Subject: motion-capture exoskeleton glove, kick-off

Our customer runs a fleet of teleoperated robots and records human demonstrations to train them. It needs a right-hand exoskeleton glove that measures how the fingers and thumb move. It doesn't have to drive them. The customer owns the gloves and pays for repairs, so a damaged finger must be replaceable in 30 minutes with hand tools. Between sessions the glove sits in reception on a posable display stand whose foot fits a 120 mm circle.

Needs:
- Fit a right hand that takes a size 9 glove, and leave the gripping side usable.
- Follow each finger from flat to 85 degrees at the knuckle, 90 at the middle joint and 70 at the end joint, also in a fist, and 15 degrees of spread each way. The thumb must reach a pinch with the index finger.
- Read joint angles within 0.5 degree after calibration, at up to 500 degrees a second, at least 150 times a second.
- Take no more than 0.5 N from the finger to move any joint.
- Weigh at most 225 g on the hand, tracker included, and 400 g complete with stand.
- Run on 5 V from one USB-C lead, at 1.4 W or less.
- Survive a 10 N knock on an empty fingertip, from any side, without a permanent bend.
- Work indoors against sweaty skin. The textile must come off for washing, without the electronics.

Given interfaces: the customer's optical tracker weighs 75 g, measures 79 x 71 x 44 mm, and has a 1/4-20 UNC thread 6 mm deep with a 4.7 mm locating recess 14 mm beside it. An optional wrist camera hangs on a round-edged tongue, 2 x 4.8 mm.

We expect 200 a year. Parts and assembly should stay below 1,500 euros, tracker excluded. Processes and suppliers are open.

**Design reasoning**

**Measuring a finger without steering it**

The glove only measures, so nothing needs a motor. What I need is a chain of stiff links from the back of the hand to each fingertip, with an angle sensor at every hinge. Each finger needs one spread hinge and three bends. The thumb needs two root hinges and three bends. That makes 4 x 4 + 5 = 21 hinges. Two cases govern: normal wear, with a few tenths of a newton at each finger, and a 10 N knock on the tip of an empty chain.

The first choice is where the chain runs. Along the back of the finger it is easy to reach, but a hinge 14 mm above a finger joint has to make up 14 x π/2 = 22 mm of length when that joint bends 90 degrees. That means slides or extra links. Beside the finger, the middle and end hinges can lie level with the joints, so I put the chain on the little-finger side. The price is thickness between the fingers: 6.7 mm from the pivot's cap to the sensor's cover. I set the spread pivots 25 mm apart on an arc and fan the fingers by 4 degrees each.

The knuckle can't have its hinge on its own axis, because the hand is in the way. Its hinge hangs between the fingers on a leg, 14 mm forward of the spread pivot and 20 mm down. It therefore lies ahead of the wearer's knuckle, and over 90 degrees of bend I estimate that the finger slides about 12 mm in the knit. A slide in the chain would take that up, but it would add a friction surface and another movement to measure. I let the knit give.

The thumb starts from a bracket beside the wrist, with a swing hinge, a tilt hinge square to it, and a base bend square to that. Making all three axes meet in one point would take curved arms round the ball of the thumb. I accept offset axes.

**A hinge 6.7 mm thick**

Two small ball bearings, each 2 mm wide, would use 4 mm of this thickness before there is a sensor. A flanged acetal bush in a 0.8 mm web does the job instead. Its 5.00 mm bore closes by 0.04 when pressed in, so a 4.91 mm stainless journal runs with 0.05 mm of play. A thrust washer, picked from thickness grades, leaves 0.03 mm of end play. Across the 7.4 mm flange that is a tilt of about 0.23 degree. The knuckle hinge alone then adds 0.4 mm at the middle fingertip, 91 mm away. The five root hinges carry the longest overhang and get a 3.5 mm web.

A potentiometer would add friction and wear at every axis. I bond a 3 x 1 mm magnet into each pivot's head and set a 14-bit angle chip 0.5 mm from it. One step is 360/16,384 = 0.022 degree. The chip's filter matters more. At 500 degrees a second, a simple 23 Hz filter lags 500/(2π x 23) = 3.5 degrees, while a 370 Hz one lags 0.2. I choose the fast version, though more noise then hides about the last two bits.

The pivot's oblong end keys it to the next link, and an M1.6 screw clamps that link through a round cap. A peg in a curved groove stops each hinge. I estimate the drag below 3 mN m. Among the bending hinges, the shortest lever is on the little finger's second link, where the cuff sits 12 mm from the hinge: 3/12 = 0.25 N.

**Links that take a knock**

The longest finger link belongs to the middle finger. A sideways 10 N at the tip acts 84.5 mm from the step where its bar joins the eye. The section there is 7.1 x 1.4 mm, so the stress is 845/2.32 = 364 MPa. Moulded glass-filled nylon doesn't carry that. 7075-T6, at about 500 MPa yield, does, at roughly a third of steel's density.

Cost points the same way. The 21 links come in 14 shapes, and 14 moulds at perhaps 3,000 euros each would add 210 euros to each of the first 200 gloves. So I mill the links from bar. A finger link has its eye on one face and its housing on the other, which suits two set-ups; the angled root links need four sides. The knuckle bar is milled too, with all four bush seats reamed in one set-up so that the spread axes stay parallel. Pivots, caps and bushes are turned.

**Holding on to the wearer**

A knitted glove made to order would cost more than a bought size 9 stretch liner. I stitch nine C-shaped cuffs and five fingertip caps to the liner. They are printed in PA12, which needs no tools for seven shapes. Soft TPU pads cover the caps' gripping faces; these I do have moulded. Each cuff or cap hooks over its link and takes one M1.6 screw. A printed backing, sewn through the knit to an elastic palm band, carries the frame on two M2 screws. Those 16 screws free the textile for washing.

**Wires across the hinges**

A loose loop at each hinge would catch on whatever the hand grips. Instead, each digit has one flex circuit, 1.5 mm wide and 0.1 mm thick, which crosses every hinge but the digit's last wound round the sensor drum like a clock spring. The last hinge's board sits on its near side, so nothing has to cross there. A bending hinge's coil has about 2.4 turns, so its 60 to 135 degrees of travel spread over a long strip. The five flexes lock into sockets on a hub board under the tracker. The load is 21 x 12 mA for the sensors and 25 mA for the controller: 277 mA, or 1.39 W at 5 V. Varnish protects the boards against sweat, and the aluminium is anodised.

The tracker sits on the back plate, held by a 1/4-20 screw and a 4.5 mm peg. The same screw holds the arm for the wrist camera.

**The stand**

The display hand is printed hollow, with 1.4 mm walls, because a solid one would use up most of the 400 g. Phalanges on aluminium wires hold the pose. The foot is 102 mm across and 4 mm thick, and the neck on it 6. Even taken at mid-height, the tracker's weight falls about 45 mm behind the stand's axis, inside the 50.4 mm radius on which the foot bears.

**Building and mending it**

Bushes go in first. The chains are joined with picked washers, get their magnets and wiring, and are hung on the bar and the thumb bracket. Plate, hub, camera arm and tracker follow. The cuffs are already stitched to the glove when the frame is screwed to its backing, and every hinge's zero is calibrated last. To change a finger, one takes the frame off the glove, removes the tracker and the camera arm, opens the hub, unlocks that digit's flex and undoes its root cap. The boards sit in silicone and the covers on transfer tape, so they lift out. A digit's boards are soldered to its flex and are replaced with it.

**Check against the brief**

- Fit: partly missed. The finger stalls are about 10 mm longer than a typical large hand needs, the little finger's 17. The finger links must lose that length, shared out by measuring size 9 hands. Cuffs nearer their hinges then take more force, and whether they still find room beside the coils has to be worked out.
- Gripping side: to be tested on hands. No link or wire crosses it, but the thin cuffs, the caps with their pads and the palm band do.
- Bending: the stops allow it for a single finger, at 95, 100 and 80 degrees. Whether the knit gives the 12 mm at the knuckle, and a full fist, are to be tested. With four fingers alike, the hard pieces clear at 80/90/50, but can brush by up to 0.7 mm with the knuckles at 90, and the spreads must give way. Whether they clear at the 85/90/70 asked for has to be worked out before release; if not, the spread pivots must move apart.
- Spread: partly met. The stops are at 20 degrees and the neighbour's knit touches up to 5 degrees earlier, but a finger gets that far only when it is bent under raised neighbours that have fanned away. Flat, 15 degrees would move the middle fingertip (14 + 91) x sin 15° = 27 mm, into its neighbour even without a hinge between them. Is it enough for you if a finger spreads that far only when its neighbours make way?
- Pinch: to be tested on hands, as the thumb's root axes don't meet.
- Accuracy and sampling rate: to be tested. Resolution and filter lag leave room, but knit and skin give too: across a 9 mm cuff, 0.5 degree is only 0.08 mm. How much of that calibration can remove is still to be worked out.
- Force: 0.25 N by estimate from the hinge's drag, to be tested. The links' own weight comes on top, and at the knuckle the pull of the knit over its 12 mm. If the total passes 0.5 N there, the chain needs the slide that I left out.
- Mass: about 200 g on the hand and 372 g complete by estimate, both to be weighed. The lead isn't counted in, and 400 - 372 = 28 g is left for it. An acetal foot 7 mm thick and a neck of 12 would miss the 400 g at about 432: they weigh π x (5.1² x 0.3 + 2.95² x 0.6) x 1.41 = 58 g more, and their longer screw 2. With so little weight low down, the stand's balance must be tried too.
- Supply: met at 5 V. The power is 1.39 W by calculation, so close to the limit that it is to be measured. The wrist leaves 14 mm behind the socket, so a lead with a short or angled plug comes with the glove.
- Knock: to be tested. The root links are weakest, and I estimate that they bend from 13 N sideways. An empty cuff's thin arm may yield at about 10 N, so its wall, now 1 to 1.4 mm, must be thickened.
- Washing: met; sweat resistance is to be tested.
- Tracker: met, with 4.5 mm of thread engaged. Camera: met. Its tongue fits the 2.2 x 5 mm slot so loosely that the camera could drop out, so an M2 set screw in the arm clamps the tongue.
- Foot: met, at 102 mm. Posing: to be tested, as the wires must carry the chains and last through repeated bending.
- Repair in 30 minutes: to be tested. The flex's root coil is bonded to its drum on the frame, so an adhesive must be chosen that can be cut and renewed in that time.
- Cost: not costed, so 1,500 euros isn't shown; parts and assembly must be priced first. Milling and printing without moulds, and the bought liner, serve it.

The model that follows still has the long links and the thin cuff walls. It can't be released for manufacture until they are changed.

design.py (build123d, millimetres) builds the pieces and their assembly, and ends with product, the parts list, where each made piece names the folder of its shop programs. Its other words: bodies: what moves as one, the first standing still; joins: how the copies of a body hold; joints: a tree, each at 0 in the pose drawn; after: joints that move first; holds_by: the pair that keeps a setting, or hand, or load; stops: copies that meet at the end of a range; cables: drawn only; order: each copy with the way it comes from, and how far; show: about six seconds of the product at work; slings: cloth or cord fast to two bodies; posed: set so for the photo, and falls to its stop; yearly: how many are made in a year; spec: the ratings, loads, sizes and flows of such a product; drives: what moves each axis; tolerances: datums, sizes and fits that matter, by piece. Part 1 of 2:

FILE: design.py
"""Motion-capture exoskeleton glove, right hand, on its display stand: 21 passive hinges with a magnetic encoder on each."""

import math
from bisect import bisect
from collections import namedtuple
from functools import cache
from itertools import accumulate

from build123d import *


# Hinge, the same at all 21 axes. z is the axis, z = 0 the housing's outer face. The housing's web runs between a bush's flange and a thrust washer,
# which take a link's tilt 7 mm apart and shut the way to the sensor. On the finger side the housing ends in a round drum
HOUSING, HOUSING_R, NOSE = 10, 2.3, 1.2
DRUM_D, DRUM_H, POCKET_D, ROOM_D = 9.9, 1.8, 8.3, 7.6
SHORT_WEB, LONG_WEB = 0.8, 3.5  # long at the five roots
BORE_D, BUSH_D, BUSH_SHORT, HEAD_D, HEAD_T, COLLAR_T = 5, 6, 0.05, 7.4, 0.5, 0.3
PRESS, RUNNING, SLIP, END_PLAY = 0.04, 0.05, 0.02, 0.03  # the washer is picked from its grades for the end play
JOURNAL_D = BORE_D - PRESS - RUNNING  # the thin acetal bush closes by its whole interference when it is pressed in; the running play is what is left then
WASHER_BORE, WASHER_D, WASHER_T = 5.1, 9, 0.2
KEY_W, KEY_L, KEY_SHORT = 3, 4.4, 0.1  # the pivot's oblong end, which keys it and its magnet to the eye, and ends short so that the cap clamps the eye
MAGNET_D, MAGNET_T, MAGNET_SUNK, GLUE_PLAY = 3, 1, 0.1, 0.05
AIR_GAP, CHIP_T, BOARD_T, BEDDING, COVER_T = 0.5, 0.9, 0.6, 0.1, 0.3
BOARD_D, BOARD_KEY, BOARD_KEY_R = POCKET_D - 0.1, (4.7, 2.6), 0.5  # the key lies in the flex's notch: its reach and width
EYE_R, EYE_T, EYE_SINK = 5.5, 1.4, 0.1
PEG_W, PEG_H, PEG_AT, PEG_SPAN, GROOVE_W = 1.3, 1.5, 5.3, 30, 1.5
LEAD_IN = 0.2
CAP_D, CAP_T, CAP_FLAT, CAP_SEAT = 7, 1.3, 4, 7.3
SIDE_PLAY = WASHER_T + END_PLAY
EYE_TOP = SIDE_PLAY + EYE_T
EYE_SEAT, GROOVE_TOP = EYE_TOP - EYE_SINK, EYE_TOP + 0.1

# Each digit's flex circuit, 0.1 thick and 1.5 wide, lies flat on the links and enters each drum by a notch. It crosses a hinge on edge, wound round the drum
# like a clock spring, between the housing and a wide cover, and ends on a post of the next link. The folds at both ends of a coil are bonded and never move
FLEX_T, FLEX_TRACKS, FLEX_LANE = 0.1, 10, 1.85  # the lane passes the cuff's screw
NOTCH_W, NOTCH_SUNK, NOTCH_REACH = 3, 0.2, 5.6
BAR_NOTCH, LEG_NOTCH, SWING_NOTCH = 180, 90, 70  # where the flex comes in; 90 is the back
COIL_COVER_D, COIL_ROOM_D = 13.4, 16
ANCHOR_D, ANCHOR_AT, ANCHOR_H = 1.6, 7.4, 1.6

# Screws, all set with medium thread locker: ISO 7046-1 M1.6 with cross recess H0, tightened to 0.08 N m on pivots and cuffs and 0.03 on the hub's nylon, and M2 on the frame
SMALL, SMALL_PITCH, SMALL_HEAD, SMALL_CLEAR, SMALL_RECESS = 1.6, 0.35, 3, 1.7, (1.6, 0.35, 0.8)  # recess: span, width and depth
SMALL_SINK = 3.6  # countersink to ISO 15065
SMALL_RIM = (SMALL_SINK - SMALL_HEAD) / 2  # the head's straight rim above its cone
SHORT_SCREW_LENGTH, CAP_SCREW_LENGTH, HUB_SCREW_LENGTH = 3, 4, 6
M2, M2_CLEAR, M2_SINK = 2, 2.2, 4.5

# Links. x runs along the digit, z along the hinge's axis, away from the digit
BAR_W, BAR_T, NECK_END = 5.6, 1.8, 9
STEP_AT, STEP_RUN, STEP_WEB = 6.5, 1.2, 0.9
JOG_AT, JOG_RUN = 12, 4
CRANK_RUN, CRANK_R = 9, 8
ROOT_FORWARD, ROOT_HEEL, ROOT_GUSSET, ROOT_T, ROOT_BLEND = 14, 3.7, 3, 3, 2
LEG_BACK, LEG_FRONT, SHORT_LEG_BACK = 3, 2, 7.4  # a short leg begins before the coil's room thins its arm
TONGUE_PAST = 3.3

# The housing that a root link carries: how far aside and below its own eye. A knuckle hinge hangs between the fingers, level with their middle line
Root = namedtuple("Root", "reach down notch")
FINGER_ROOT, LITTLE_ROOT = Root(13.7, 20, LEG_NOTCH), Root(12.3, 20, LEG_NOTCH)
TILT_ROOT, SWING_ROOT = Root(12.7, 3.4, BAR_NOTCH), Root(2.5, 3.4, BAR_NOTCH)

# length to the next axis; drop toward the palm; jog toward the digit; range of its own hinge; where the cuff's screw sits. Stops lie beyond a finger's own overextension
Link = namedtuple("Link", "length drop jog turns screw")
KNUCKLE, MIDDLE_JOINT, END_JOINT, SPREAD = (-40, 95), (-15, 100), (-30, 80), (-20, 20)
THUMB_SWING, THUMB_TILT, THUMB_BASE = (-68, 2), (-86, -46), (-41, 19)
PEG_ASIDE = -90  # a spread hinge's peg stands on the thumb's side, away from its link's leg
SPREAD_GROOVE = tuple(PEG_ASIDE + end for end in SPREAD)
FIRST_LINK = Link(35, 0, 0, KNUCKLE, 17.5)
LONG_FIRST_LINK = Link(40, 0, 0, KNUCKLE, 22)
SHORT_FIRST_LINK = Link(30, 0, 0, KNUCKLE, 15.5)
SECOND_LINK = Link(24, 0, 0, MIDDLE_JOINT, 13)
LONG_SECOND_LINK = Link(27, 0, 0, MIDDLE_JOINT, 14.5)
SHORT_SECOND_LINK = Link(21, 0, 0, MIDDLE_JOINT, 12)
END_LINK = Link(24, 0, 0, END_JOINT, 13.5)
THUMB_FIRST_LINK = Link(32, 3, 2, THUMB_BASE, None)
THUMB_SECOND_LINK = Link(29, 0, 0, (-15, 60), 15.5)
THUMB_END_LINK = Link(24, 0, 0, END_JOINT, 15)

# Cuffs and caps: bore, width along the digit, length of the clip on the link. Each bore is in line with the hinges' covers.
# Each is stitched to the knit under the finger's pad, so the stretched knit holds a thinner finger against it too, and lifts it when the finger straightens
Cuff = namedtuple("Cuff", "bore width clip")
WIDE_CUFF, NARROW_CUFF, LITTLE_CUFF, THUMB_CUFF = Cuff(19.6, 9, 8), Cuff(18.2, 7, 5.6), Cuff(16, 6, 5.6), Cuff(23, 12, 8)
Tip = namedtuple("Tip", "bore start dome")
FINGER_TIP, LITTLE_TIP, THUMB_TIP = Tip(17.4, 9.5, 10), Tip(15.2, 9.5, 9), Tip(20.4, 11.5, 10.5)
CUFF_WALL, CUFF_SWELL = 1, 0.2  # the wall grows by the swell at the pad, and by twice as much at the clip
CUFF_OPENING, CAP_OPENING, CLASP = 40, 0.55, 0.15  # each is drawn this much closer than the gloved finger that it clasps
TACK_D, TACK_PITCH, TACK_ASIDE = 1, 2.4, 48  # a pair of stitch holes at each side of the pad
PAD_T, PAD_EDGE, PAD_START = 0.7, 0.55, 1.5  # the caps' gripping face
CLIP_WALL, CLIP_BRIDGE, CLIP_PLAY, CLIP_PAD, TIP_CLIP = 0.9, 1.4, 0.3, 1.9, 7  # the flex passes in the play
TIP_STOP_T, TIP_PIP_D, TIP_PIP_H = 0.8, 1.2, 0.8  # a cap's clip is shut over its link's end
CUFF_WASHER_D, CUFF_WASHER_T, CUFF_HUB_D, CLIP_SQUEEZE = 5.6, 0.4, 3.6, 0.05  # the washer's hub stops on the link, so the screw can't crush the nylon

# Frame on the back of the hand. x runs toward the little finger, y toward the knuckles, z away from the hand
FRAME = Pos(2.5, -22, 122) * Rot(0, 7, 0) * Rot(90, 0, 0)
ARC_CENTRE, ARC_R, ARC_FIRST, ARC_PITCH = (-15, -125), 160, -8.7, 8.95
FAN_FIRST, FAN_PITCH = -7, 4  # the middle of each finger's spread, from the frame's y
KNUCKLE_W, KNUCKLE_END, KNUCKLE_END_R, BAR_RECESS = 12.8, 7, 3, (4.5, 0.6)
BAR_ENTRIES, BAR_NOTCH_REACH = (225, 195, 180, 150), 10
RELIEF_AT, RELIEF_R = (9.6, -15), 6.5
TAB_INSET, TAB_W, WEB_GAP = 2, 9, 0.6
PLATE_T, WEB_T, RAIL_T, RAIL_W, HUB_WALL, HUB_FLOOR = 6, 1.5, 3.5, 6.5, 1.2, 0.8
HUB_OUTLINE, HUB_R = [(-23, 24), (-23, -7), (-9, -21), (9, -21), (23, -7), (23, 24)], 4
WEB_OUTLINE = [(-40.6, 32), (-40.6, 2), (-27, 6), (-20, 6), (20, -8), (29, 2), (36, 2), (36, 10), (40, 10), (40.3, 15), (34, 15), (20, 32)]
LEFT_RAIL_X, LEFT_RAIL_END, RIGHT_RAIL = -40.6, -37.5, [(36.7, 9.5), (33.9, -25.5)]
STRUT_END, STRUT_W, STRUT_R = (-37, -25), 5.5, 1.6
CENTRE_BOSS, CAMERA_THREAD, CAMERA_PITCH, CAMERA_CLEAR = 10, 6.35, 1.27, 6.6  # 1/4-20 UNC camera thread, standing 4.5 into the tracker (ISO 1222)
TRACKER_SEAT, TRACKER_SEAT_D = 0.5, 38
TRACKER_PEG_AT, TRACKER_PEG_D, TRACKER_PEG_H = (0, 14), 4.5, 2  # the tracker's stabilising recess
HUB_BOSS, BOSS_RUN, HUB_POST_FOOT = 3.8, 4, 6
HUB_SCREWS = {(-18.3, 19.3): (90, 135, 180), (18.3, 19.3): (0, 45, 90), (-11, -13): (225,), (11, -13): (315,)}  # and the ways that each boss runs to the wall
HUB_BOARD_Z, HUB_BOARD_T, HUB_BOARD_PLAY = -1.9, 0.8, 0.4  # its sockets face the cover
HUB_COVER_T, HUB_SCREW_SUNK, HUB_COVER_CLEAR, HUB_HEAD_CLEAR = 1, 0.9, 2, 3.4  # its holes are ISO 273 coarse, and the heads have as much room
USB_W, USB_TOP, USB_RELIEF = 9.4, -2.6, (10, 0.2)  # USB-C receptacle, 8.94 x 3.26
PORT_W, PORT_TOP, PORT_GAP, TONGUE_PLAY = 5, -3, 0.6, 0.2  # a flex's tail is 4.2 wide; ears of 7 on its stiffener lie behind the port's cheeks and take any pull
PORTS = {"index": (-23, 9.2, 180), "middle": (-10, 24, 90), "ring": (10, 24, 90), "little": (23, 9.2, 0), "thumb": (-23, -2.9, 180)}
ARM_T, ARM_W, ARM_RING, ARM_SEAT, ARM_SEAT_DEPTH = 2.3, 7, 14.5, 10.7, 1.6
LUG_AT, LUG, LUG_SLOT = (41.3, -31), (7.5, 8.5, 8), (2.2, 5)
CLAMP_LENGTH, CLAMP_SOCKET = 3, 0.9  # M2 set screw on the camera's tongue
CAMERA_HEAD, CAMERA_LENGTH = 10.4, 12.7
SWING_AT, FLANGE_T, FLANGE_W, FLANGE_END, FLANGE_X, FLANGE_SCREWS = (-46.8, -38.5, -11.2), 2.2, 6, -23.5, -36.4, (-34, -27)
ARM_TOP = -PLATE_T - HUB_COVER_T
CLAMP = Pos(*LUG_AT, ARM_TOP - LUG[2] / 2) * Rot(0, 90, 0)  # from the middle of the camera's slot; z points out through the lug's free side

# The frame is screwed to a stiff backing, which is sewn through the knit to an elastic band round the palm
BACKING_T, CUSHION_T, CUSHION_PLAY, WING_T, WING_R, WING_IN = 1.2, 1.5, 0.6, 3, 2, 21
WINGS, WING_SCREWS, WING_INSERT = [(LEFT_RAIL_X, 1, 21), (39, -5, 13)], [(LEFT_RAIL_X + RAIL_W / 2, 4.5), (35.8, -1.5)], (3, 3)  # each wing's outer end, back and front
STITCH_D, STITCH_PITCH, STITCH_AT = 1.2, 4, 30
BAND_W, BAND_T, BAND_PLAY = 20, 0.8, 0.5

# Tracker: rings from its base up over the horns and in to the crown. Side radius, corner radius, side height, corner height, crispness
TRACKER_RINGS = [(22, 22, 0, 0, 0), (24.5, 25.5, 4, 4, 4), (26.3, 29, 9.5, 11, 5), (27.7, 34.5, 15, 19, 9), (28.3, 39.5, 19.5, 27.5, 16), (28.1, 40.5, 23, 34.5, 20), (27.2, 38.5, 25.5, 41, 20),
                 (25.2, 34, 27, 43.8, 14), (22, 29, 27.2, 41, 9), (18, 23, 26.5, 34.5, 6), (14, 16.5, 25.6, 28.3, 4), (10, 10.5, 25.1, 25.5, 4), (6, 6, 25, 25, 0), (2, 2, 25, 25, 0)]
WRIST_HORN_SHORT = 0.45
RIM_RING, RIM_SEAM = 6, 0.5  # the seam between its body and its top
TRACKER_DIMPLES = [(0, 22), (0, -12.5), (0, -22.5), (25, 16), (-25, 16)]
TRACKER_SIDE_DIMPLES = [(30, 36), (150, 36), (270, 36), (8, 27), (172, 27), (248, 27), (292, 27), (55, 24), (125, 24)]
DIMPLE_D, DIMPLE_FLOOR, DIMPLE_DEPTH = 8.6, 6, 0.9
BUTTON_R, BUTTON_SEAM, BUTTON_DISH, TRACKER_LAMP_AT, TRACKER_THREAD = 8.6, 0.4, (5, 1.8, 0.3), (0, 12), 6  # dish: radius, corners and depth
CONTACTS_AT, CONTACT_WELL, CONTACT, CONTACT_PITCH = (0, -14), (24, 8, 0.4), (2.4, 3.6, 1), 3  # six accessory contacts in its base

# Glove and display hand. Rows: height, left, right, back, palm, edge radius, slope toward the little finger
FABRIC_T, FORM_WALL, SECTION_POINTS, HAND_SECTIONS = 0.5, 1.4, 36, 32
HAND_ROWS = [(10, -32.3, 33.7, -32, 32, 20, 0), (37, -30.2, 31.6, -26.7, 27, 18, 0), (53, -29, 30.3, -23, 24, 16.5, 0), (65, -29.3, 29.6, -20, 22, 15, 0),
             (73, -31, 30, -17.8, 21.3, 14.5, 0), (81, -36.2, 32, -15.8, 21, 14, 0), (90, -41.8, 35.4, -13.7, 20.8, 13.2, 0), (99, -43.5, 38, -12.6, 20.6, 12.8, 0),
             (109, -46, 40, -12.4, 19.6, 12.5, 2), (119, -45.6, 42.6, -12.4, 15.6, 12.3, 6), (129, -44.8, 45.2, -12.9, 12.6, 12.1, 10), (137, -44.6, 46.8, -13, 11.7, 12, 12.7),
             (147, -44.3, 48.4, -13, 10.6, 11.6, 12.7), (157, -44, 48.7, -12.9, 10, 11.2, 12.7), (173, -44, 48.7, -12.9, 10, 11.2, 12.7)]
BAND_EDGE, FORM_TOP = (Plane(Pos(0, 0, z) * Rot(0, HAND_ROWS[-1][6], 0)) for z in (121, 133.5))
# The webs lie on an arch across the hand (centre x, z). Each rises at 47 degrees from a valley at the back, where the knuckle hinge hangs, to its edge at the palm (y, radius)
ARCH_CENTRE, VALLEY, WEB_EDGE, WEB_BLEND = (-23.6, 0), (-1.8, 159.5), (8.6, 170.7), 1.5
HEEL_AT, HEEL_R = 10, 13  # ball of the thumb
ROOT_STEP, SLEEVE_ROOM = 3, 100
POST_H, POST_TAPER, POST_SUNK, STUMP = 22, 3.3, 5, 1.5  # a post ends so far under its finger's root, and its stump stands so far above the webs
WAIST = 0.8  # the knit draws in between the knuckle hinges
SEAM_AT, SEAM_SPAN, SEAM_DEPTH = 220, 5, 0.2  # the seam along each digit, on the thumb's side of its back
WIRE_D, WIRE_HOLE, BEAD_EDGE = 1.5, 2, 0.5  # the posable hand's armature
SLACK_R, SLACK_FROM, SLACK_STEPS = 9.5, 11, 10  # the thumb's wire makes one open turn beyond its post, which gives as the thumb swings out
GRIP, POST_GRIP = 0.06, 0.15  # the knit is stretched over the display hand
FOOT_D, FOOT_T, NECK_D, NECK_H, SPIGOT_D, SPIGOT_H, EDGE = 102, 4, 59, 6, 30, 2, 0.6  # the hand's first row lies on the neck
STAND_SCREW, STAND_CLEAR, STAND_SINK, STAND_SCREW_LENGTH, INSERT_D, INSERT_L, FORM_FLOOR, FORM_BOSS = 6, 6.6, 13.6, 20, 7, 10, 4, 14
ESCAPE_AT, ESCAPE_D = 21, 9

# Digits as posed. spread: a finger's from the middle of its range, the thumb's as the angle of its tilt hinge; bends: the three hinges; root: the knuckle, under the spread axis (x, y), and the sleeve's radius there
Digit = namedtuple("Digit", "spread bends leg links cuffs tip side root")
DIGITS = {
    "index": Digit(-3, (33, -2, -2), FINGER_ROOT, (FIRST_LINK, SECOND_LINK, END_LINK), (WIDE_CUFF, NARROW_CUFF), FINGER_TIP, 1, ((-32.8, -1.7), 10.1)),
    "middle": Digit(-5, (41, 7, 26), FINGER_ROOT, (LONG_FIRST_LINK, LONG_SECOND_LINK, END_LINK), (WIDE_CUFF, NARROW_CUFF), FINGER_TIP, 1, ((-7.4, -2), 9.6)),
    "ring": Digit(-5, (39, 27, 20), FINGER_ROOT, (FIRST_LINK, SECOND_LINK, END_LINK), (WIDE_CUFF, NARROW_CUFF), FINGER_TIP, 1, ((17, -2), 9.6)),
    "little": Digit(-5, (44, 27, 20), LITTLE_ROOT, (SHORT_FIRST_LINK, SHORT_SECOND_LINK, END_LINK), (LITTLE_CUFF, LITTLE_CUFF), LITTLE_TIP, 1, ((39, -1.7), 8.4)),
    "thumb": Digit(-66, (-36, 1, -2), TILT_ROOT, (THUMB_FIRST_LINK, THUMB_SECOND_LINK, THUMB_END_LINK), (None, THUMB_CUFF), THUMB_TIP, -1, (None, 12.5)),
}
FINGERS = ["index", "middle", "ring", "little"]

BOTTOM = (Align.CENTER, Align.CENTER, Align.MIN)
TOP = (Align.CENTER, Align.CENTER, Align.MAX)


# ---- Where things lie ----

def head_depth(web):
    return web + COLLAR_T + HEAD_T


def ledge_depth(web):
    return head_depth(web) - MAGNET_SUNK + AIR_GAP + CHIP_T


def housing_depth(web):
    return ledge_depth(web) + BOARD_T + BEDDING


def plate_depth(web):
    """The housing's thickness round its drum."""
    return housing_depth(web) - DRUM_H


def offset_for(size):
    """From the outer face of a link's bar to the middle of the cuff on it."""
    return size.bore / 2 + COVER_T + housing_depth(SHORT_WEB)


def on_arc(step, inset=0):
    """On the knuckle bar's arc, so many pitches from the index pivot; x points away from the arc's centre."""
    return Pos(*ARC_CENTRE) * Rot(0, 0, 90 - ARC_FIRST - step * ARC_PITCH) * Pos(ARC_R - inset, 0)


SPREAD_AXES = [Pos(on_arc(k).position) * Rot(0, 0, 90 - FAN_FIRST - k * FAN_PITCH) for k in range(4)]
BAR_SCREWS = [on_arc(k + 0.5, TAB_INSET) for k in range(3)]
SWING_AXIS = Location(Plane(SWING_AT, x_dir=(0, 0, -1), z_dir=(0, -1, 0)))
KNUCKLE_T = plate_depth(LONG_WEB)


def side_axis(root, side):
    """The hinge that a root link carries, square to its own."""
    return Location(Plane((ROOT_FORWARD, -side * root.reach, -root.down), x_dir=(1, 0, 0), z_dir=(0, -side, 0)))


def next_axis(link, side):
    return Pos(link.length, -side * link.drop, -link.jog)


Hinge = namedtuple("Hinge", "name on at link way turns pose web notch")


@cache
def hinges(name):
    """A digit's hinges from the root out. at: the housing's place; link: the place of the link that turns on it."""
    digit, found = DIGITS[name], []

    def hinge(part, at, way, turns, pose, notch, web=SHORT_WEB):
        found.append(Hinge(f"{name} {part}", found[-1].name if found else "frame", at, at * Rot(0, 0, way * pose), way, turns, pose, web, notch))
        return found[-1].link

    if name == "thumb":
        link = hinge("swing", FRAME * SWING_AXIS, 1, THUMB_SWING, 0, SWING_NOTCH, LONG_WEB)
        link = hinge("tilt", link * side_axis(SWING_ROOT, 1), 1, THUMB_TILT, digit.spread, SWING_ROOT.notch)
    else:
        k = FINGERS.index(name)
        link = hinge("spread", FRAME * SPREAD_AXES[k], -1, SPREAD, digit.spread, BAR_ENTRIES[k], LONG_WEB)
    at = link * side_axis(digit.leg, digit.side)
    for part, size, bend, notch in zip(("base", "mid", "end"), digit.links, digit.bends, (digit.leg.notch, BAR_NOTCH, BAR_NOTCH)):
        at = hinge(part, at, -digit.side, size.turns, bend, notch) * next_axis(size, digit.side)
    return found


def offset_of(digit, k):
    """From the outer face of link k's bar to the digit's middle."""
    return offset_for(digit.cuffs[0] if k == 0 and digit.cuffs[0] else digit.cuffs[1])


def on_digit(name, k, along):
    """On the middle line of a digit's segment k; x points to the tip and z to the linkage."""
    digit = DIGITS[name]
    link = digit.links[k]
    return hinges(name)[k - 3].link * Pos(along, -digit.side * link.drop, -link.jog - offset_of(digit, k))


def heading(place):
    return Plane(place).x_dir


# ---- Features that the hinges share ----

@cache
def hinge_room(web, notch, reach=NOTCH_REACH):
    """What is cut from a housing: the bush's seat, room for the pivot's head, the board's pocket, and the flex's notch, which passes under the coil."""
    with BuildPart() as room:
        Cylinder(BUSH_D / 2, web, align=TOP)
        with Locations((0, 0, -web)):
            Cone(BUSH_D / 2 + LEAD_IN, BUSH_D / 2, LEAD_IN, align=BOTTOM)
            Cylinder(ROOM_D / 2, ledge_depth(web) - web, align=TOP)
        with Locations((0, 0, -ledge_depth(web))):
            Cylinder(POCKET_D / 2, BOARD_T + BEDDING, align=TOP)
        with BuildSketch(Plane.XY.offset(NOTCH_SUNK - plate_depth(web))):
            with Locations(Rot(0, 0, notch) * Pos(reach / 2, 0)):
                SlotCenterToCenter(reach, NOTCH_W)
        extrude(amount=-NOTCH_SUNK - DRUM_H)
    return room.part


@cache
def housing(web, nose=False):
    """A housing's block and drum, with the curved stop peg behind its axis. Where no bar runs under the peg, a nose carries it."""
    with BuildPart() as block:
        with BuildSketch():
            RectangleRounded(HOUSING, HOUSING, HOUSING_R)
            if nose:
                RectangleRounded(HOUSING / 2 + NOSE, HOUSING - 2 * HOUSING_R, NOSE / 2, align=(Align.MAX, Align.CENTER))
        extrude(amount=-plate_depth(web))
        Cylinder(DRUM_D / 2, housing_depth(web), align=TOP)
        with BuildSketch():
            with BuildLine(mode=Mode.PRIVATE) as run:
                CenterArc((0, 0), PEG_AT, 180 - PEG_SPAN / 2, PEG_SPAN)
            SlotArc(run.edge(), PEG_W)
        extrude(amount=PEG_H, dir=(0, 0, 1))
    return block.part


def stop_arc(turns, way):
    """The angles between which the peg's round ends run in an eye's rim."""
    past = PEG_SPAN / 2 - math.degrees((GROOVE_W - PEG_W) / 2 / PEG_AT)
    first, last = sorted(180 - way * turn for turn in turns)
    return first - past, last + past


def finish_eye(turns, way):
    """Gives the eye of the link in hand its oblong hole, the seat of its cap, and the groove whose ends stop the hinge."""
    first, last = stop_arc(turns, way)
    with BuildSketch() as groove:
        with BuildLine(mode=Mode.PRIVATE) as run:
            CenterArc((0, 0), PEG_AT, first, last - first)
        SlotArc(run.edge(), GROOVE_W)
    extrude(groove.sketch, amount=GROOVE_TOP, dir=(0, 0, 1), mode=Mode.SUBTRACT)
    with BuildSketch() as key:
        SlotOverall(KEY_L, KEY_W, rotation=90)
    extrude(key.sketch, amount=EYE_TOP, mode=Mode.SUBTRACT)
    with BuildSketch(Plane.XY.offset(SIDE_PLAY)) as mouth:
        SlotOverall(KEY_L + 2 * LEAD_IN, KEY_W + 2 * LEAD_IN, rotation=90)
    extrude(mouth.sketch, amount=2 * LEAD_IN, taper=45, mode=Mode.SUBTRACT)
    with Locations((0, 0, EYE_SEAT)):
        Cylinder(CAP_SEAT / 2, ROOT_T, align=BOTTOM, mode=Mode.SUBTRACT)


def smooth_ring(points, parts):
    """A closed smooth curve through evenly spaced points, in equal parts so that a loft doesn't twist."""
    count, edges = len(points) // parts, []
    at = lambda k: points[k % len(points)]
    way = lambda k: (at(k + 1) - at(k - 1)) * (2 / 3) - (at(k + 2) - at(k - 2)) / 12
    for start in range(0, len(points), count):
        edges.append(Edge.make_spline([at(start + k) for k in range(count + 1)], [way(start), way(start + count)], parameters=list(range(count + 1)), scale=False))
    return Wire(edges)


def hollow(outside, inside):
    """The skin between two bodies that stand on one flat base, open there."""
    bases = [body.faces().filter_by(GeomType.PLANE).sort_by(Axis.Z)[0] for body in (outside, inside)]
    rim = Face(bases[0].outer_wire(), [bases[1].outer_wire()])
    return Solid(Shell([rim, *(face for body, base in zip((outside, inside), bases) for face in body.faces() if not face.is_same(base))]))


def countersunk(clear, head, depth):
    """Cuts a countersunk hole downward at each place in hand."""
    Cylinder(clear / 2, depth, align=TOP, mode=Mode.SUBTRACT)
    Cone(clear / 2, head / 2, (head - clear) / 2, align=TOP, mode=Mode.SUBTRACT)


# ---- Links ----

EYE_SLOPE = (STEP_AT + STEP_WEB, EYE_TOP), (STEP_AT + STEP_WEB + STEP_RUN, 0)  # on a link's outer side, from its eye to its bar


def jog_slope(link, z):
    """The two ends (x, z) of the slope in a jogged bar's face."""
    return ((JOG_AT, z), (JOG_AT + JOG_RUN, z - link.jog)) if link.jog else ()


def side_link(link, side=1, last=False):
    """A link beside a digit: an eye, a step in to the bar, the post that anchors the flex's coil, and the next hinge's housing. side -1 is the thumb's hand."""
    block, room = housing(SHORT_WEB), hinge_room(SHORT_WEB, BAR_NOTCH)
    end, low = link.screw + TONGUE_PAST if last else link.length, -side * link.drop
    with BuildPart() as part:
        with BuildSketch(Plane.XY.offset(-HOUSING)):
            Circle(EYE_R)
            Polygon((0, -EYE_R), (NECK_END, -BAR_W / 2), (NECK_END, BAR_W / 2), (0, EYE_R), align=None)
            if link.drop:
                with BuildLine():
                    FilletPolyline((0, 0), (JOG_AT, 0), (JOG_AT + CRANK_RUN, low), (end, low), radius=CRANK_R)
                trace(line_width=BAR_W)
            else:
                Rectangle(end, BAR_W, align=(Align.MIN, Align.CENTER))
        extrude(amount=2 * HOUSING)
        with BuildSketch(Plane.XZ):
            Polygon((-HOUSING, SIDE_PLAY), (STEP_AT, SIDE_PLAY), (STEP_AT, -BAR_T), *jog_slope(link, -BAR_T), (end, -link.jog - BAR_T), (end, -link.jog),
                    *jog_slope(link, 0)[::-1], *EYE_SLOPE[::-1], (-HOUSING, EYE_TOP), align=None)
        extrude(amount=2 * HOUSING, both=True, mode=Mode.INTERSECT)
        if not last:
            with Locations((ANCHOR_AT, 0, -BAR_T)):
                Cylinder(ANCHOR_D / 2, ANCHOR_H, align=TOP)
            with Locations(next_axis(link, side)):
                add(block)
                add(room, mode=Mode.SUBTRACT)
        finish_eye(link.turns, -side)
        if link.screw:
            with Locations((link.screw, low, -link.jog)):
                Cylinder(SMALL / 2, BAR_T, align=TOP, mode=Mode.SUBTRACT)
    return part.part


def root_link(outline, root, side, turns, way):
    """A thick flat eye, sunk round its pivot, that carries a housing square to itself on a leg."""
    block, room = housing(SHORT_WEB, nose=True), hinge_room(SHORT_WEB, root.notch)
    back, front = (LEG_BACK, LEG_FRONT) if root.down > HOUSING else (SHORT_LEG_BACK, 0)
    with BuildPart() as part:
        with BuildSketch(Plane.XY.offset(SIDE_PLAY)):
            Polygon(*[(x, -side * y) for x, y in outline][::-side], align=None)
            Circle(EYE_R)
        extrude(amount=ROOT_T, dir=(0, 0, 1))
        with Locations(side_axis(root, side)):
            with Locations((-back, side * (root.down + SIDE_PLAY + ROOT_T) / 2)):
                Box(back + front, root.down + SIDE_PLAY + ROOT_T, housing_depth(SHORT_WEB), align=(Align.MIN, Align.CENTER, Align.MAX))
            with Locations((0, 0, -plate_depth(SHORT_WEB))):
                Cylinder(COIL_ROOM_D / 2, DRUM_H + ROOT_GUSSET, align=TOP, mode=Mode.SUBTRACT)
            add(block)
            add(room, mode=Mode.SUBTRACT)
        finish_eye(turns, way)
    return part.part


def elbow_outline(root):
    """From the eye out to the side, and forward to the housing."""
    inner = root.reach - housing_depth(SHORT_WEB)
    return [(-EYE_R, 0), (EYE_R, 0), (EYE_R, inner - ROOT_GUSSET), (EYE_R + ROOT_GUSSET, inner), (ROOT_FORWARD, inner), (ROOT_FORWARD, root.reach), (EYE_R, root.reach), (-EYE_R, root.reach - ROOT_HEEL)]


def spread_link(root):
    blank = root_link(elbow_outline(root), root, 1, SPREAD_GROOVE, -1)
    with BuildPart() as link:
        add(blank)
        long_edges = link.faces().sort_by(Axis.Z)[-1].edges().filter_by(lambda edge: edge.length > HOUSING)
        fillet(long_edges.sort_by(Axis.Y)[:2], ROOT_BLEND)
    return link.part


def make_spread_link():
    return spread_link(FINGER_ROOT)


def make_little_spread_link():
    return spread_link(LITTLE_ROOT)


def make_tilt_link():
    return root_link(elbow_outline(TILT_ROOT), TILT_ROOT, -1, THUMB_TILT, 1)


def make_swing_link():
    inner = SWING_ROOT.reach - housing_depth(SHORT_WEB)
    return root_link([(0, inner), (ROOT_FORWARD, inner), (ROOT_FORWARD, SWING_ROOT.reach), (0, SWING_ROOT.reach)], SWING_ROOT, 1, THUMB_SWING, 1)


def make_first_link():
    return side_link(FIRST_LINK)


def make_long_first_link():
    return side_link(LONG_FIRST_LINK)


def make_short_first_link():
    return side_link(SHORT_FIRST_LINK)


def make_second_link():
    return side_link(SECOND_LINK)


def make_long_second_link():
    return side_link(LONG_SECOND_LINK)


def make_short_second_link():
    return side_link(SHORT_SECOND_LINK)


def make_end_link():
    return side_link(END_LINK, last=True)


def make_thumb_first_link():
    return side_link(THUMB_FIRST_LINK, -1)


def make_thumb_second_link():
    return side_link(THUMB_SECOND_LINK, -1)


def make_thumb_end_link():
    return side_link(THUMB_END_LINK, -1, last=True)


# ---- Inside a hinge ----

def pivot_outline(web):
    """Half section as turned, from the magnet's pocket round to the far end."""
    head, pocket, journal, top = -head_depth(web), (MAGNET_D + GLUE_PLAY) / 2, JOURNAL_D / 2, EYE_SEAT - KEY_SHORT
    floor = head + MAGNET_SUNK + MAGNET_T
    return [(0, floor), (pocket, floor), (pocket, head), (HEAD_D / 2, head), (HEAD_D / 2, head + HEAD_T), (journal, head + HEAD_T), (journal, top), (0, top)]


def turned(outline):
    with BuildPart() as part:
        with BuildSketch(Plane.XZ):
            Polygon(*outline, align=None)
        revolve(axis=Axis.Z)
    return part.part


def pivot(web):
    """The eye is screwed down on its shoulder, which sets the end play."""
    blank = turned(pivot_outline(web))
    with BuildPart() as part:
        add(blank)
        with BuildSketch(Plane.XY.offset(SIDE_PLAY)):
            Circle(HEAD_D / 2)
            SlotOverall(KEY_L - SLIP, KEY_W - SLIP, rotation=90, mode=Mode.SUBTRACT)
        extrude(amount=EYE_T, mode=Mode.SUBTRACT)
        Hole(SMALL / 2)
    return part.part


def make_pivot():
    return pivot(SHORT_WEB)


def make_long_pivot():
    return pivot(LONG_WEB)


def bush(web):
    bore, seat, face = BORE_D / 2, (BUSH_D + PRESS) / 2, -web - COLLAR_T
    return turned([(bore, face + LEAD_IN), (bore + LEAD_IN, face), (HEAD_D / 2, face), (HEAD_D / 2, -web), (seat, -web), (seat, -BUSH_SHORT), (bore, -BUSH_SHORT)])


def make_bush():
    return bush(SHORT_WEB)


def make_long_bush():
    return bush(LONG_WEB)


def make_pivot_cap():
    with BuildPart() as cap:
        with BuildSketch(Plane.XZ):
            with BuildLine():
                Polyline((CAP_FLAT / 2, CAP_T), (0, CAP_T), (0, 0), (CAP_D / 2, 0), (CAP_D / 2, CAP_T / 3))
                RadiusArc((CAP_D / 2, CAP_T / 3), (CAP_FLAT / 2, CAP_T), -CAP_FLAT / 2)
            make_face()
        revolve(axis=Axis.Z)
        with Locations((0, 0, CAP_T)):
            countersunk(SMALL_CLEAR, SMALL_SINK, CAP_T)
    return cap.part


def ring(bore, outside, width):
    return turned([(bore / 2, 0), (outside / 2, 0), (outside / 2, width), (bore / 2, width)])


def make_thrust_washer():
    return ring(WASHER_BORE, WASHER_D, WASHER_T)


def make_magnet():
    with BuildPart() as magnet:
        Cylinder(MAGNET_D / 2, MAGNET_T, align=BOTTOM)
        chamfer(magnet.edges().filter_by(GeomType.CIRCLE), 0.15)
    return magnet.part


def make_sensor_board():
    with BuildPart() as board:
        with BuildSketch() as outline:
            Circle(BOARD_D / 2)
            Rectangle(*BOARD_KEY, align=(Align.MIN, Align.CENTER))
            fillet(outline.vertices().filter_by(lambda corner: abs(corner.Y) > BOARD_KEY_R).group_by(Axis.X)[0], BOARD_KEY_R)
        extrude(amount=BOARD_T)
    return board.part


def cover(d):
    with BuildPart() as film:
        Cylinder(d / 2, COVER_T, align=BOTTOM)
    return film.part


def make_sensor_cover():
    return cover(DRUM_D)


def make_coil_cover():
    return cover(COIL_COVER_D)


# ---- Frame ----

def make_knuckle_bar():
    """Its four spread axes are parallel, so that the fingers close side by side."""
    block, rooms = Rot(0, 0, PEG_ASIDE) * housing(LONG_WEB), [hinge_room(LONG_WEB, entry, BAR_NOTCH_REACH) for entry in BAR_ENTRIES]
    over = math.degrees(KNUCKLE_END / ARC_R) / ARC_PITCH
    side = lambda step, way: on_arc(step, way * KNUCKLE_W / 2).position
    with BuildPart() as bar:
        with BuildSketch() as band:
            with BuildLine():
                for way, end in ((1, -over), (-1, 3 + over)):
                    ThreePointArc(side(-over, way), side(1, way), side(3 + over, way))
                    Line(side(end, 1), side(end, -1))
            make_face()
            fillet(band.vertices(), KNUCKLE_END_R)
        extrude(amount=KNUCKLE_T, dir=(0, 0, -1))
        for axis, room in zip(SPREAD_AXES, rooms):
            with Locations(axis):
                add(block)
                add(room, mode=Mode.SUBTRACT)
        with Locations(*[axis * Pos(*RELIEF_AT) for axis in SPREAD_AXES[:3]]):  # room for the spread links' legs to swing
            Cylinder(RELIEF_R, 4 * KNUCKLE_T, mode=Mode.SUBTRACT)
        with Locations(*BAR_SCREWS):
            CounterBoreHole(M2 / 2, BAR_RECESS[0] / 2, BAR_RECESS[1])
    return bar.part


def hub_outline(inset=0):
    with BuildSketch() as hub:
        Polygon(*HUB_OUTLINE, align=None)
        fillet(hub.vertices(), HUB_R)
        if inset:
            offset(amount=-inset)
    return hub.sketch


def strip(a, b, width):
    """A round-ended strip between two points."""
    with BuildSketch() as slot:
        SlotCenterPoint(((a[0] + b[0]) / 2, (a[1] + b[1]) / 2), b, width)
    return slot.sketch


def hub_bosses(width):
    return [strip(at, tuple(Vector(at) + Vector(BOSS_RUN, 0).rotate(Axis.Z, way))[:2], width) for at, ways in HUB_SCREWS.items() for way in ways]


PLATE_TAPS = [(FLANGE_X, y) for y in FLANGE_SCREWS] + [RIGHT_RAIL[1]]
HUB_END = HUB_OUTLINE[2][1]


def make_back_plate():
    hub, pocket, right_rail, strut = hub_outline(), hub_outline(HUB_WALL), strip(*RIGHT_RAIL, RAIL_W), strip((0, 0), STRUT_END, STRUT_W)
    bosses = hub_bosses(HUB_BOSS)
    underside, reach = Plane.XY.offset(-PLATE_T), ARC_R - KNUCKLE_W / 2 - WEB_GAP
    with BuildPart() as plate:
        with BuildSketch(underside):
            Polygon(*WEB_OUTLINE, align=None)
            with Locations(ARC_CENTRE):
                Circle(reach, mode=Mode.INTERSECT)
            with Locations(*[screw * Pos(-TAB_W / 2, 0) for screw in BAR_SCREWS]):
                SlotCenterToCenter(TAB_W, TAB_W)
        extrude(amount=WEB_T)
        with BuildSketch(underside) as rails:
            with Locations((LEFT_RAIL_X, LEFT_RAIL_END)):
                Rectangle(RAIL_W, ARC_R, align=Align.MIN)
            with Locations(ARC_CENTRE):
                Circle(reach, mode=Mode.INTERSECT)
            add([right_rail, strut])
            fillet(rails.vertices().sort_by_distance((LEFT_RAIL_X + RAIL_W, STRUT_END[1] + STRUT_W, 0))[0], STRUT_R)
        extrude(amount=RAIL_T)
        extrude(hub, amount=-PLATE_T)
        Cylinder(TRACKER_SEAT_D / 2, TRACKER_SEAT, align=BOTTOM)
        with BuildSketch(underside):  # room for the hub board
            add(pocket)
            Circle(CENTRE_BOSS / 2, mode=Mode.SUBTRACT)
        extrude(amount=PLATE_T - HUB_FLOOR, mode=Mode.SUBTRACT)
        with BuildSketch():
            add(bosses)
            add(hub, mode=Mode.INTERSECT)
        extrude(amount=HUB_BOARD_Z)
        with Locations((0, HUB_END, -PLATE_T)):
            Box(USB_W, 3 * HUB_WALL, PLATE_T + USB_TOP, align=BOTTOM, mode=Mode.SUBTRACT)
        with Locations(*[Pos(x, y, -PLATE_T) * Rot(0, 0, turn) for x, y, turn in PORTS.values()]):
            Box(5 * HUB_WALL, PORT_W, PLATE_T + PORT_TOP, align=BOTTOM, mode=Mode.SUBTRACT)
        with Locations((*TRACKER_PEG_AT, TRACKER_SEAT)):
            Cylinder(TRACKER_PEG_D / 2, TRACKER_PEG_H, align=BOTTOM)
        Hole(CAMERA_CLEAR / 2)
        with Locations(*HUB_SCREWS):
            Hole(SMALL / 2)
        with Locations(*BAR_SCREWS):
            Hole(M2_CLEAR / 2)
        with Locations(*PLATE_TAPS):
            Hole(M2 / 2)
        with Locations(*[(x, y, RAIL_T - PLATE_T) for x, y in WING_SCREWS]):
            countersunk(M2_CLEAR, M2_SINK, RAIL_T)
    return plate.part


def make_thumb_bracket():
    """Built in the frame's axes, round the swing hinge."""
    block, room = housing(LONG_WEB, nose=True), hinge_room(LONG_WEB, SWING_NOTCH)
    origin, flange_z = Pos(*SWING_AT).inverse(), -PLATE_T - FLANGE_T
    with BuildPart() as bracket:
        with Locations(origin * SWING_AXIS):
            add(block)
        with Locations(origin * Pos(FLANGE_X, SWING_AT[1], flange_z)):
            Box(FLANGE_W, FLANGE_END - SWING_AT[1], FLANGE_T, align=(Align.CENTER, Align.MIN, Align.MIN))
            Box(FLANGE_X - SWING_AT[0] - HOUSING_R, plate_depth(LONG_WEB), FLANGE_T, align=(Align.MAX, Align.MIN, Align.MIN))
        with Locations(origin * SWING_AXIS):
            add(room, mode=Mode.SUBTRACT)
        with Locations(*[origin * Pos(FLANGE_X, y, flange_z) * Rot(180, 0, 0) for y in FLANGE_SCREWS]):
            countersunk(M2_CLEAR, M2_SINK, FLANGE_T)
    return bracket.part


def make_camera_arm():
    reach, underside = strip((0, 0), LUG_AT, ARM_W), ARM_TOP - ARM_T
    with BuildPart() as arm:
        with BuildSketch(Plane.XY.offset(ARM_TOP)):
            add(reach)
            Circle(ARM_RING / 2)
        extrude(amount=-ARM_T)
        with BuildSketch(Plane.XY.offset(ARM_TOP)):
            Circle(CENTRE_BOSS / 2)
            with Locations(RIGHT_RAIL[1]):
                Circle(M2_SINK / 2)
        extrude(amount=HUB_COVER_T)
        with BuildSketch(Plane.XY.offset(ARM_TOP)):
            with Locations(LUG_AT):
                RectangleRounded(*LUG[:2], 1)
        extrude(amount=-LUG[2])
        with BuildSketch(Plane.XY.offset(ARM_TOP)):  # takes the wrist camera's tongue
            with Locations(LUG_AT):
                SlotOverall(LUG_SLOT[1], LUG_SLOT[0], rotation=90)
        extrude(amount=-LUG[2], mode=Mode.SUBTRACT)
        with Locations(CLAMP):
            Cylinder(M2 / 2, LUG[0], align=BOTTOM, mode=Mode.SUBTRACT)
        Hole(CAMERA_CLEAR / 2)
        with Locations((0, 0, underside)):
            Cylinder(ARM_SEAT / 2, ARM_SEAT_DEPTH, align=BOTTOM, mode=Mode.SUBTRACT)
        with Locations(Pos(*RIGHT_RAIL[1], underside) * Rot(180, 0, 0)):
            countersunk(M2_CLEAR, M2_SINK, ARM_T + HUB_COVER_T)
    return arm.part


def make_hub_board():
    outline = hub_outline(HUB_WALL + HUB_BOARD_PLAY)
    with BuildPart() as board:
        with BuildSketch():
            add(outline)
            Circle(CENTRE_BOSS / 2 + HUB_BOARD_PLAY, mode=Mode.SUBTRACT)
            with Locations(*HUB_SCREWS):
                Circle(SMALL_CLEAR / 2, mode=Mode.SUBTRACT)
        extrude(amount=HUB_BOARD_T)
    return board.part


def make_hub_cover():
    """Its four posts press the hub board on the plate's bosses, and a tongue shuts each port over its flex."""
    outline, post = hub_outline(), HUB_BOARD_Z - HUB_BOARD_T - ARM_TOP
    with BuildPart() as cover:
        extrude(outline, amount=HUB_COVER_T)
        with Locations(*HUB_SCREWS):
            Cylinder(HUB_BOSS / 2, post, align=BOTTOM)
        with Locations(*[(x, y, SMALL_RIM) for x, y in HUB_SCREWS]):
            Cone(HUB_POST_FOOT / 2, HUB_BOSS / 2, 2 * HUB_COVER_T, align=BOTTOM)
        with Locations(*[Pos(x, y) * Rot(0, 0, turn) for x, y, turn in PORTS.values()]):
            Box(HUB_WALL, PORT_W - 2 * TONGUE_PLAY, PORT_TOP - PORT_GAP - ARM_TOP, align=(Align.MAX, Align.CENTER, Align.MIN))
        Hole(CENTRE_BOSS / 2 + HUB_BOARD_PLAY)
        with Locations((0, HUB_END, HUB_COVER_T)):
            Box(USB_W, *USB_RELIEF, align=(Align.CENTER, Align.MIN, Align.MAX), mode=Mode.SUBTRACT)
        with Locations(*HUB_SCREWS):
            Cylinder(HUB_HEAD_CLEAR / 2, HUB_SCREW_SUNK + SMALL_RIM, align=BOTTOM, mode=Mode.SUBTRACT)
        with Locations(*[Pos(x, y, HUB_SCREW_SUNK + SMALL_RIM) * Rot(180, 0, 0) for x, y in HUB_SCREWS]):
            countersunk(HUB_COVER_CLEAR, SMALL_HEAD, post)
    return cover.part


def pad_outline():
    """The hub's outline, with a way for the camera arm."""
    outline, slot = hub_outline(), strip((0, 0), LUG_AT, ARM_W + 2 * CUSHION_PLAY)
    with BuildSketch() as pad:
        add(outline)
        add(slot, mode=Mode.SUBTRACT)
        Circle(ARM_RING / 2 + CUSHION_PLAY, mode=Mode.SUBTRACT)
    return pad.sketch


def make_cushion():
    """Foam between the backing and the glove."""
    outline = pad_outline()
    with BuildPart() as cushion:
        extrude(outline, amount=CUSHION_T)
    return cushion.part


def make_backing():
    """It stays on the glove. The hub nests between its wings, which are stitched to the palm band; z = 0 lies under the hub's cover."""
    outline, nest = pad_outline(), hub_outline(-TONGUE_PLAY)
    with BuildPart() as backing:
        with BuildSketch(Plane.XY.offset(HUB_COVER_T)):
            for end, back, front in WINGS:
                with Locations(((end + math.copysign(WING_IN, end)) / 2, (back + front) / 2)):
                    RectangleRounded(abs(end) - WING_IN, front - back, WING_R)
        extrude(amount=-WING_T)
        extrude(nest, amount=HUB_COVER_T, mode=Mode.SUBTRACT)
        extrude(nest.moved(Pos(0, 0, -BACKING_T)), amount=-WING_T, mode=Mode.SUBTRACT)
        extrude(outline, amount=-BACKING_T)
        with Locations(*WING_SCREWS):
            Hole(WING_INSERT[0] / 2)
        for end, back, front in WINGS:
            with Locations((math.copysign(STITCH_AT, end), (back + front) / 2)), GridLocations(0, STITCH_PITCH, 1, (front - back) // STITCH_PITCH):
                Hole(STITCH_D / 2)
    return backing.part


def tracker_ring(side, corner, side_h, corner_h, crisp):
    points = []
    for angle in range(-30, 330, 6):
        lobe = (1 + math.cos(math.radians(3 * (angle - 30)))) / 2
        leans = [max(math.cos(math.radians(angle - 30 - 60 * k)), 0) / (side if k % 2 else corner - (corner - side) * WRIST_HORN_SHORT * (k == 4)) for k in range(6)]
        radius = sum(lean ** crisp for lean in leans) ** (-1 / crisp) if crisp else side
        points.append(Vector(radius, 0, side_h + (corner_h - side_h) * lobe ** 1.3).rotate(Axis.Z, angle))
    return smooth_ring(points, 3)

def tracker_shell():
    side, corner, side_h, corner_h, crisp = rim = TRACKER_RINGS[RIM_RING]
    root, lip = ((side - RIM_SEAM, corner - RIM_SEAM, side_h + rise, corner_h + rise, crisp) for rise in (-RIM_SEAM, RIM_SEAM))
    runs = [TRACKER_RINGS[:RIM_RING + 1], [rim, root], [root, lip], [lip, *TRACKER_RINGS[RIM_RING + 1:]]]
    faces = [face for run in runs for face in Shell.make_loft([tracker_ring(*row) for row in run]).faces()]
    return Solid(Shell([*faces, *(Face(tracker_ring(*TRACKER_RINGS[end])) for end in (0, -1))]))


def make_tracker():
    shell, crown = tracker_shell(), TRACKER_RINGS[-1][2]
    rays = [Axis((x, y, 2 * crown), (0, 0, -1)) for x, y in TRACKER_DIMPLES]
    rays += [Axis(Vector(2 * crown, 0, h).rotate(Axis.Z, a), Vector(-1, 0, 0).rotate(Axis.Z, a)) for a, h in TRACKER_SIDE_DIMPLES]
    seats = [Plane(point, z_dir=normal) for point, normal in (shell.find_intersection_points(ray)[0] for ray in rays)]
    with BuildPart() as tracker:
        add(shell)
        with Locations(*[seat.offset(-DIMPLE_DEPTH).location for seat in seats]):
            Cone(DIMPLE_FLOOR / 2, DIMPLE_D - DIMPLE_FLOOR / 2, 2 * DIMPLE_DEPTH, align=BOTTOM, mode=Mode.SUBTRACT)
        for radius, height, taper, mode in ((BUTTON_R, 2 * DIMPLE_DEPTH, -35, Mode.SUBTRACT), (BUTTON_R - 2 * BUTTON_SEAM, DIMPLE_DEPTH, 35, Mode.ADD)):
            with BuildSketch(Plane.XY.offset(crown - DIMPLE_DEPTH)) as button:
                RegularPolygon(radius, 3, rotation=30)
                fillet(button.vertices(), radius / 5)
            extrude(amount=height, taper=taper, mode=mode)
        with BuildSketch(Plane.XY.offset(crown)) as dish:
            RegularPolygon(BUTTON_DISH[0], 3, rotation=30)
            fillet(dish.vertices(), BUTTON_DISH[1])
        extrude(amount=-BUTTON_DISH[2], mode=Mode.SUBTRACT)
        with BuildSketch(), Locations(CONTACTS_AT):
            SlotOverall(*CONTACT_WELL[:2])
        extrude(amount=CONTACT_WELL[2], mode=Mode.SUBTRACT)
        with Locations(CONTACTS_AT), GridLocations(CONTACT_PITCH, 0, 6, 1):
            Box(*CONTACT, align=BOTTOM, mode=Mode.SUBTRACT)
        with Locations((*TRACKER_LAMP_AT, crown)):
            Cylinder(0.7, 3, mode=Mode.SUBTRACT)
        Cylinder(CAMERA_THREAD / 2, TRACKER_THREAD, align=BOTTOM, mode=Mode.SUBTRACT)
        with Locations(TRACKER_PEG_AT):
            Cylinder(TRACKER_PEG_D / 2 + 0.1, TRACKER_PEG_H + 1, align=BOTTOM, mode=Mode.SUBTRACT)
    return tracker.part


# ---- Cuffs and caps. x runs along the digit, z toward the link, and side * y toward the back ----

def add_clip(bore, length, offset_to_bar, side):
    """Gives the cuff or cap in hand the clip that hooks over its link's bar from the back, with a hole for its washer's hub."""
    back, top = BAR_W / 2 + CLIP_BRIDGE, offset_to_bar + CLIP_WALL
    outline = [(-CLIP_PAD, bore / 4), (back, bore / 4), (back, top), (-BAR_W / 2, top), (-BAR_W / 2, offset_to_bar), (BAR_W / 2, offset_to_bar),
               (BAR_W / 2, offset_to_bar - BAR_T - CLIP_PLAY), (-CLIP_PAD, offset_to_bar - BAR_T - CLIP_PLAY)]
    with BuildSketch(Plane.YZ) as section:
        Polygon(*[(side * y, z) for y, z in outline][::side], align=None)
    extrude(section.sketch, amount=length / 2, both=True)
    with Locations((0, 0, offset_to_bar)):
        Cylinder(CUFF_HUB_D / 2 + 0.1, CLIP_WALL, align=BOTTOM, mode=Mode.SUBTRACT)


def pierce_tacks(bore, at, side):
    """Gives the cuff or cap in hand its stitch holes: a pair at each side of the finger's pad."""
    with Locations(*[Pos(at + way * TACK_PITCH / 2) * Rot(side * (90 + aside), 0, 0) for way in (-1, 1) for aside in (TACK_ASIDE, -TACK_ASIDE)]):
        Cylinder(TACK_D / 2, bore / 2 + 2 * CUFF_WALL, align=BOTTOM, mode=Mode.SUBTRACT)


def cuff(size, side):
    gap = size.bore * math.tan(math.radians(CUFF_OPENING))
    with BuildPart() as part:
        with BuildSketch(Plane.YZ):
            with Locations((0, CUFF_SWELL)):
                Circle(size.bore / 2 + CUFF_WALL + CUFF_SWELL)
            Polygon((0, 0), (side * size.bore, -side * gap), (side * size.bore, side * gap), align=None, mode=Mode.SUBTRACT)
        extrude(amount=size.width / 2, both=True)
        add_clip(size.bore, size.clip, offset_for(size), side)
        Cylinder(size.bore / 2, 2 * size.width, rotation=(0, 90, 0), mode=Mode.SUBTRACT)
        pierce_tacks(size.bore, 0, side)
    return part.part


def thimble(radius, start, end, dome):
    """A round-ended finger along x."""
    with BuildPart() as part:
        with BuildSketch():
            with Locations((end - dome, 0)):
                Ellipse(dome, radius)
                Rectangle(2 * dome, 2 * radius, align=(Align.MAX, Align.CENTER), mode=Mode.SUBTRACT)
                Rectangle(end - dome - start, 2 * radius, align=(Align.MAX, Align.CENTER))
            split(bisect_by=Plane.XZ)
        revolve(axis=Axis.X)
    return part.part


def cap_body(tip, link, grown=0, skipped=0):
    """A cap's outside, grown all round, from so far beyond its mouth. Its origin lies under its screw."""
    wall = CUFF_WALL + CUFF_SWELL + grown
    return Pos(0, 0, CUFF_SWELL) * thimble(tip.bore / 2 + wall, tip.start + skipped - link.screw, link.length - link.screw + wall, tip.dome + wall)


def tip_cap(tip, link, offset_to_bar, side):
    start = tip.start - link.screw
    outside, inside = cap_body(tip, link), thimble(tip.bore / 2, start - 1, link.length - link.screw, tip.dome)
    with BuildPart() as cap:
        add(outside)
        split(bisect_by=Plane((0, side * CAP_OPENING * tip.bore / 2, 0), z_dir=(0, -side, 0)))
        add_clip(tip.bore, TIP_CLIP, offset_to_bar, side)
        with Locations(Pos(TIP_CLIP / 2, side * CLIP_BRIDGE / 2, offset_to_bar - BAR_T / 2) * Rot(0, 90, 0)):
            Box(BAR_T + 2 * CLIP_WALL, BAR_W + CLIP_BRIDGE, TIP_STOP_T, align=BOTTOM)
            Cylinder(TIP_PIP_D / 2, TIP_STOP_T + TIP_PIP_H, align=BOTTOM)
        add(inside, mode=Mode.SUBTRACT)
        pierce_tacks(tip.bore, start + TACK_PITCH, side)
    return cap.part


def pad_edge(tip, side):
    """The plane of a pad's rim; its z points to the palm side."""
    return Plane((0, -side * PAD_EDGE * tip.bore / 2, 0), z_dir=(0, -side, 0))


def tip_pad(tip, link, side):
    """The soft face that grips. It is bonded on its cap over the stitches."""
    outside, inside = cap_body(tip, link, PAD_T, PAD_START), cap_body(tip, link)
    with BuildPart() as pad:
        add(outside)
        add(inside, mode=Mode.SUBTRACT)
        split(bisect_by=pad_edge(tip, side))
    return pad.part


def make_wide_cuff():
    return cuff(WIDE_CUFF, 1)


def make_narrow_cuff():
    return cuff(NARROW_CUFF, 1)


def make_little_cuff():
    return cuff(LITTLE_CUFF, 1)


def make_thumb_cuff():
    return cuff(THUMB_CUFF, -1)


def make_finger_cap():
    return tip_cap(FINGER_TIP, END_LINK, offset_for(NARROW_CUFF), 1)


def make_little_cap():
    return tip_cap(LITTLE_TIP, END_LINK, offset_for(LITTLE_CUFF), 1)


def make_thumb_cap():
    return tip_cap(THUMB_TIP, THUMB_END_LINK, offset_for(THUMB_CUFF), -1)


def make_finger_pad():
    return tip_pad(FINGER_TIP, END_LINK, 1)


def make_little_pad():
    return tip_pad(LITTLE_TIP, END_LINK, 1)


def make_thumb_pad():
    return tip_pad(THUMB_TIP, THUMB_END_LINK, -1)


def make_cuff_washer():
    """z = 0 bears on the clip."""
    with BuildPart() as washer:
        Cylinder(CUFF_WASHER_D / 2, CUFF_WASHER_T, align=BOTTOM)
        Cylinder(CUFF_HUB_D / 2, CLIP_WALL - CLIP_SQUEEZE, align=TOP)
        with Locations((0, 0, CUFF_WASHER_T)):
            countersunk(SMALL_CLEAR, SMALL_SINK, CUFF_WASHER_T + CLIP_WALL)
    return washer.part


# ---- Glove: one bought stretch glove with whole fingers, which has no seam round any finger ----
# As a unit that moves, it is drawn in parts that run on into each other: the hand, and the length of a digit over each joint

def hand_section(z, left, right, back, palm, edge, slope, inset):
    """A slim ellipse, grown all round by the edge radius."""
    a, b, middle = (right - left) / 2 / math.cos(math.radians(slope)) - edge, (palm - back) / 2 - edge, (left + right) / 2
    turns = [(math.cos(math.pi * k / 360), math.sin(math.pi * k / 360)) for k in range(721)]
    fine = [complex(a * a * c, b * b * s) / math.hypot(a * c, b * s) + complex(c, s) * (edge - inset) for c, s in turns]
    run = [0, *accumulate(abs(q - p) for p, q in zip(fine, fine[1:]))]
    spots = [(bisect(run, length := run[-1] * k / SECTION_POINTS) - 1, length) for k in range(SECTION_POINTS)]
    points = [fine[i] + (fine[i + 1] - fine[i]) * (length - run[i]) / (run[i + 1] - run[i]) for i, length in spots]
    plane = Plane(Pos(middle, (back + palm) / 2, z - middle * math.tan(math.radians(slope))) * Rot(0, slope, 0))
    return smooth_ring([plane.from_local_coords((p.real, p.imag, 0)) for p in points], 2)


def even(rows, count):
    """Rows at even heights, on curves that pass through the given ones and never overshoot them."""
    rates = [[(v - u) / (b[0] - a[0]) for u, v in zip(a, b)] for a, b in zip(rows, rows[1:])]
    slopes = [rates[0], *([2 * p * q / (p + q) if p * q > 0 else 0 for p, q in zip(a, b)] for a, b in zip(rates, rates[1:])), rates[-1]]
    heights, out = [row[0] for row in rows], []
    for i in range(count):
        z = heights[0] + (heights[-1] - heights[0]) * i / (count - 1)
        k = min(bisect(heights, z), len(rows) - 1) - 1
        step = heights[k + 1] - heights[k]
        t = (z - heights[k]) / step
        out.append([(1 + 2 * t) * (1 - t) ** 2 * a + t * (1 - t) ** 2 * step * p + t * t * (3 - 2 * t) * b + t * t * (t - 1) * step * q for a, b, p, q in zip(rows[k], rows[k + 1], slopes[k], slopes[k + 1])])
    return out


@cache
def hand(inset):
    """The hand without its digits, less inset all round."""
    return Solid.make_loft([hand_section(*row, inset) for row in even(HAND_ROWS, HAND_SECTIONS)])


@cache
def under_webs(inset):
    """All that lies inside the arch of the webs, less inset."""
    (valley_y, valley_r), (edge_y, edge_r), (x, z) = VALLEY, WEB_EDGE, ARCH_CENTRE
    with BuildPart() as arch:
        with BuildSketch(Plane.YZ.shift_origin((0, 0, z)).offset(x)) as section:
            Polygon((-SLEEVE_ROOM, -1), (SLEEVE_ROOM, -1), (SLEEVE_ROOM, edge_r), WEB_EDGE, VALLEY, (-SLEEVE_ROOM, valley_r), align=None)
            fillet(section.vertices().filter_by_position(Axis.X, valley_y, edge_y), WEB_BLEND)
            if inset:
                offset(amount=-inset)
            split(bisect_by=Plane.XZ, keep=Keep.BOTTOM)
        revolve(axis=Axis((x, 0, z), (0, 1, 0)))
    return arch.part.rotate(Axis((x, 0, z), (0, 1, 0)), 180)


def root_of(name):
    """Where a digit leaves the hand; z points along the digit."""
    if name == "thumb":
        return on_digit(name, 0, HEEL_AT) * Rot(0, 90, 0)
    x, y = DIGITS[name].root[0]
    return Pos(x, y, ARCH_CENTRE[1] + math.sqrt(VALLEY[1] ** 2 - (x - ARCH_CENTRE[0]) ** 2))
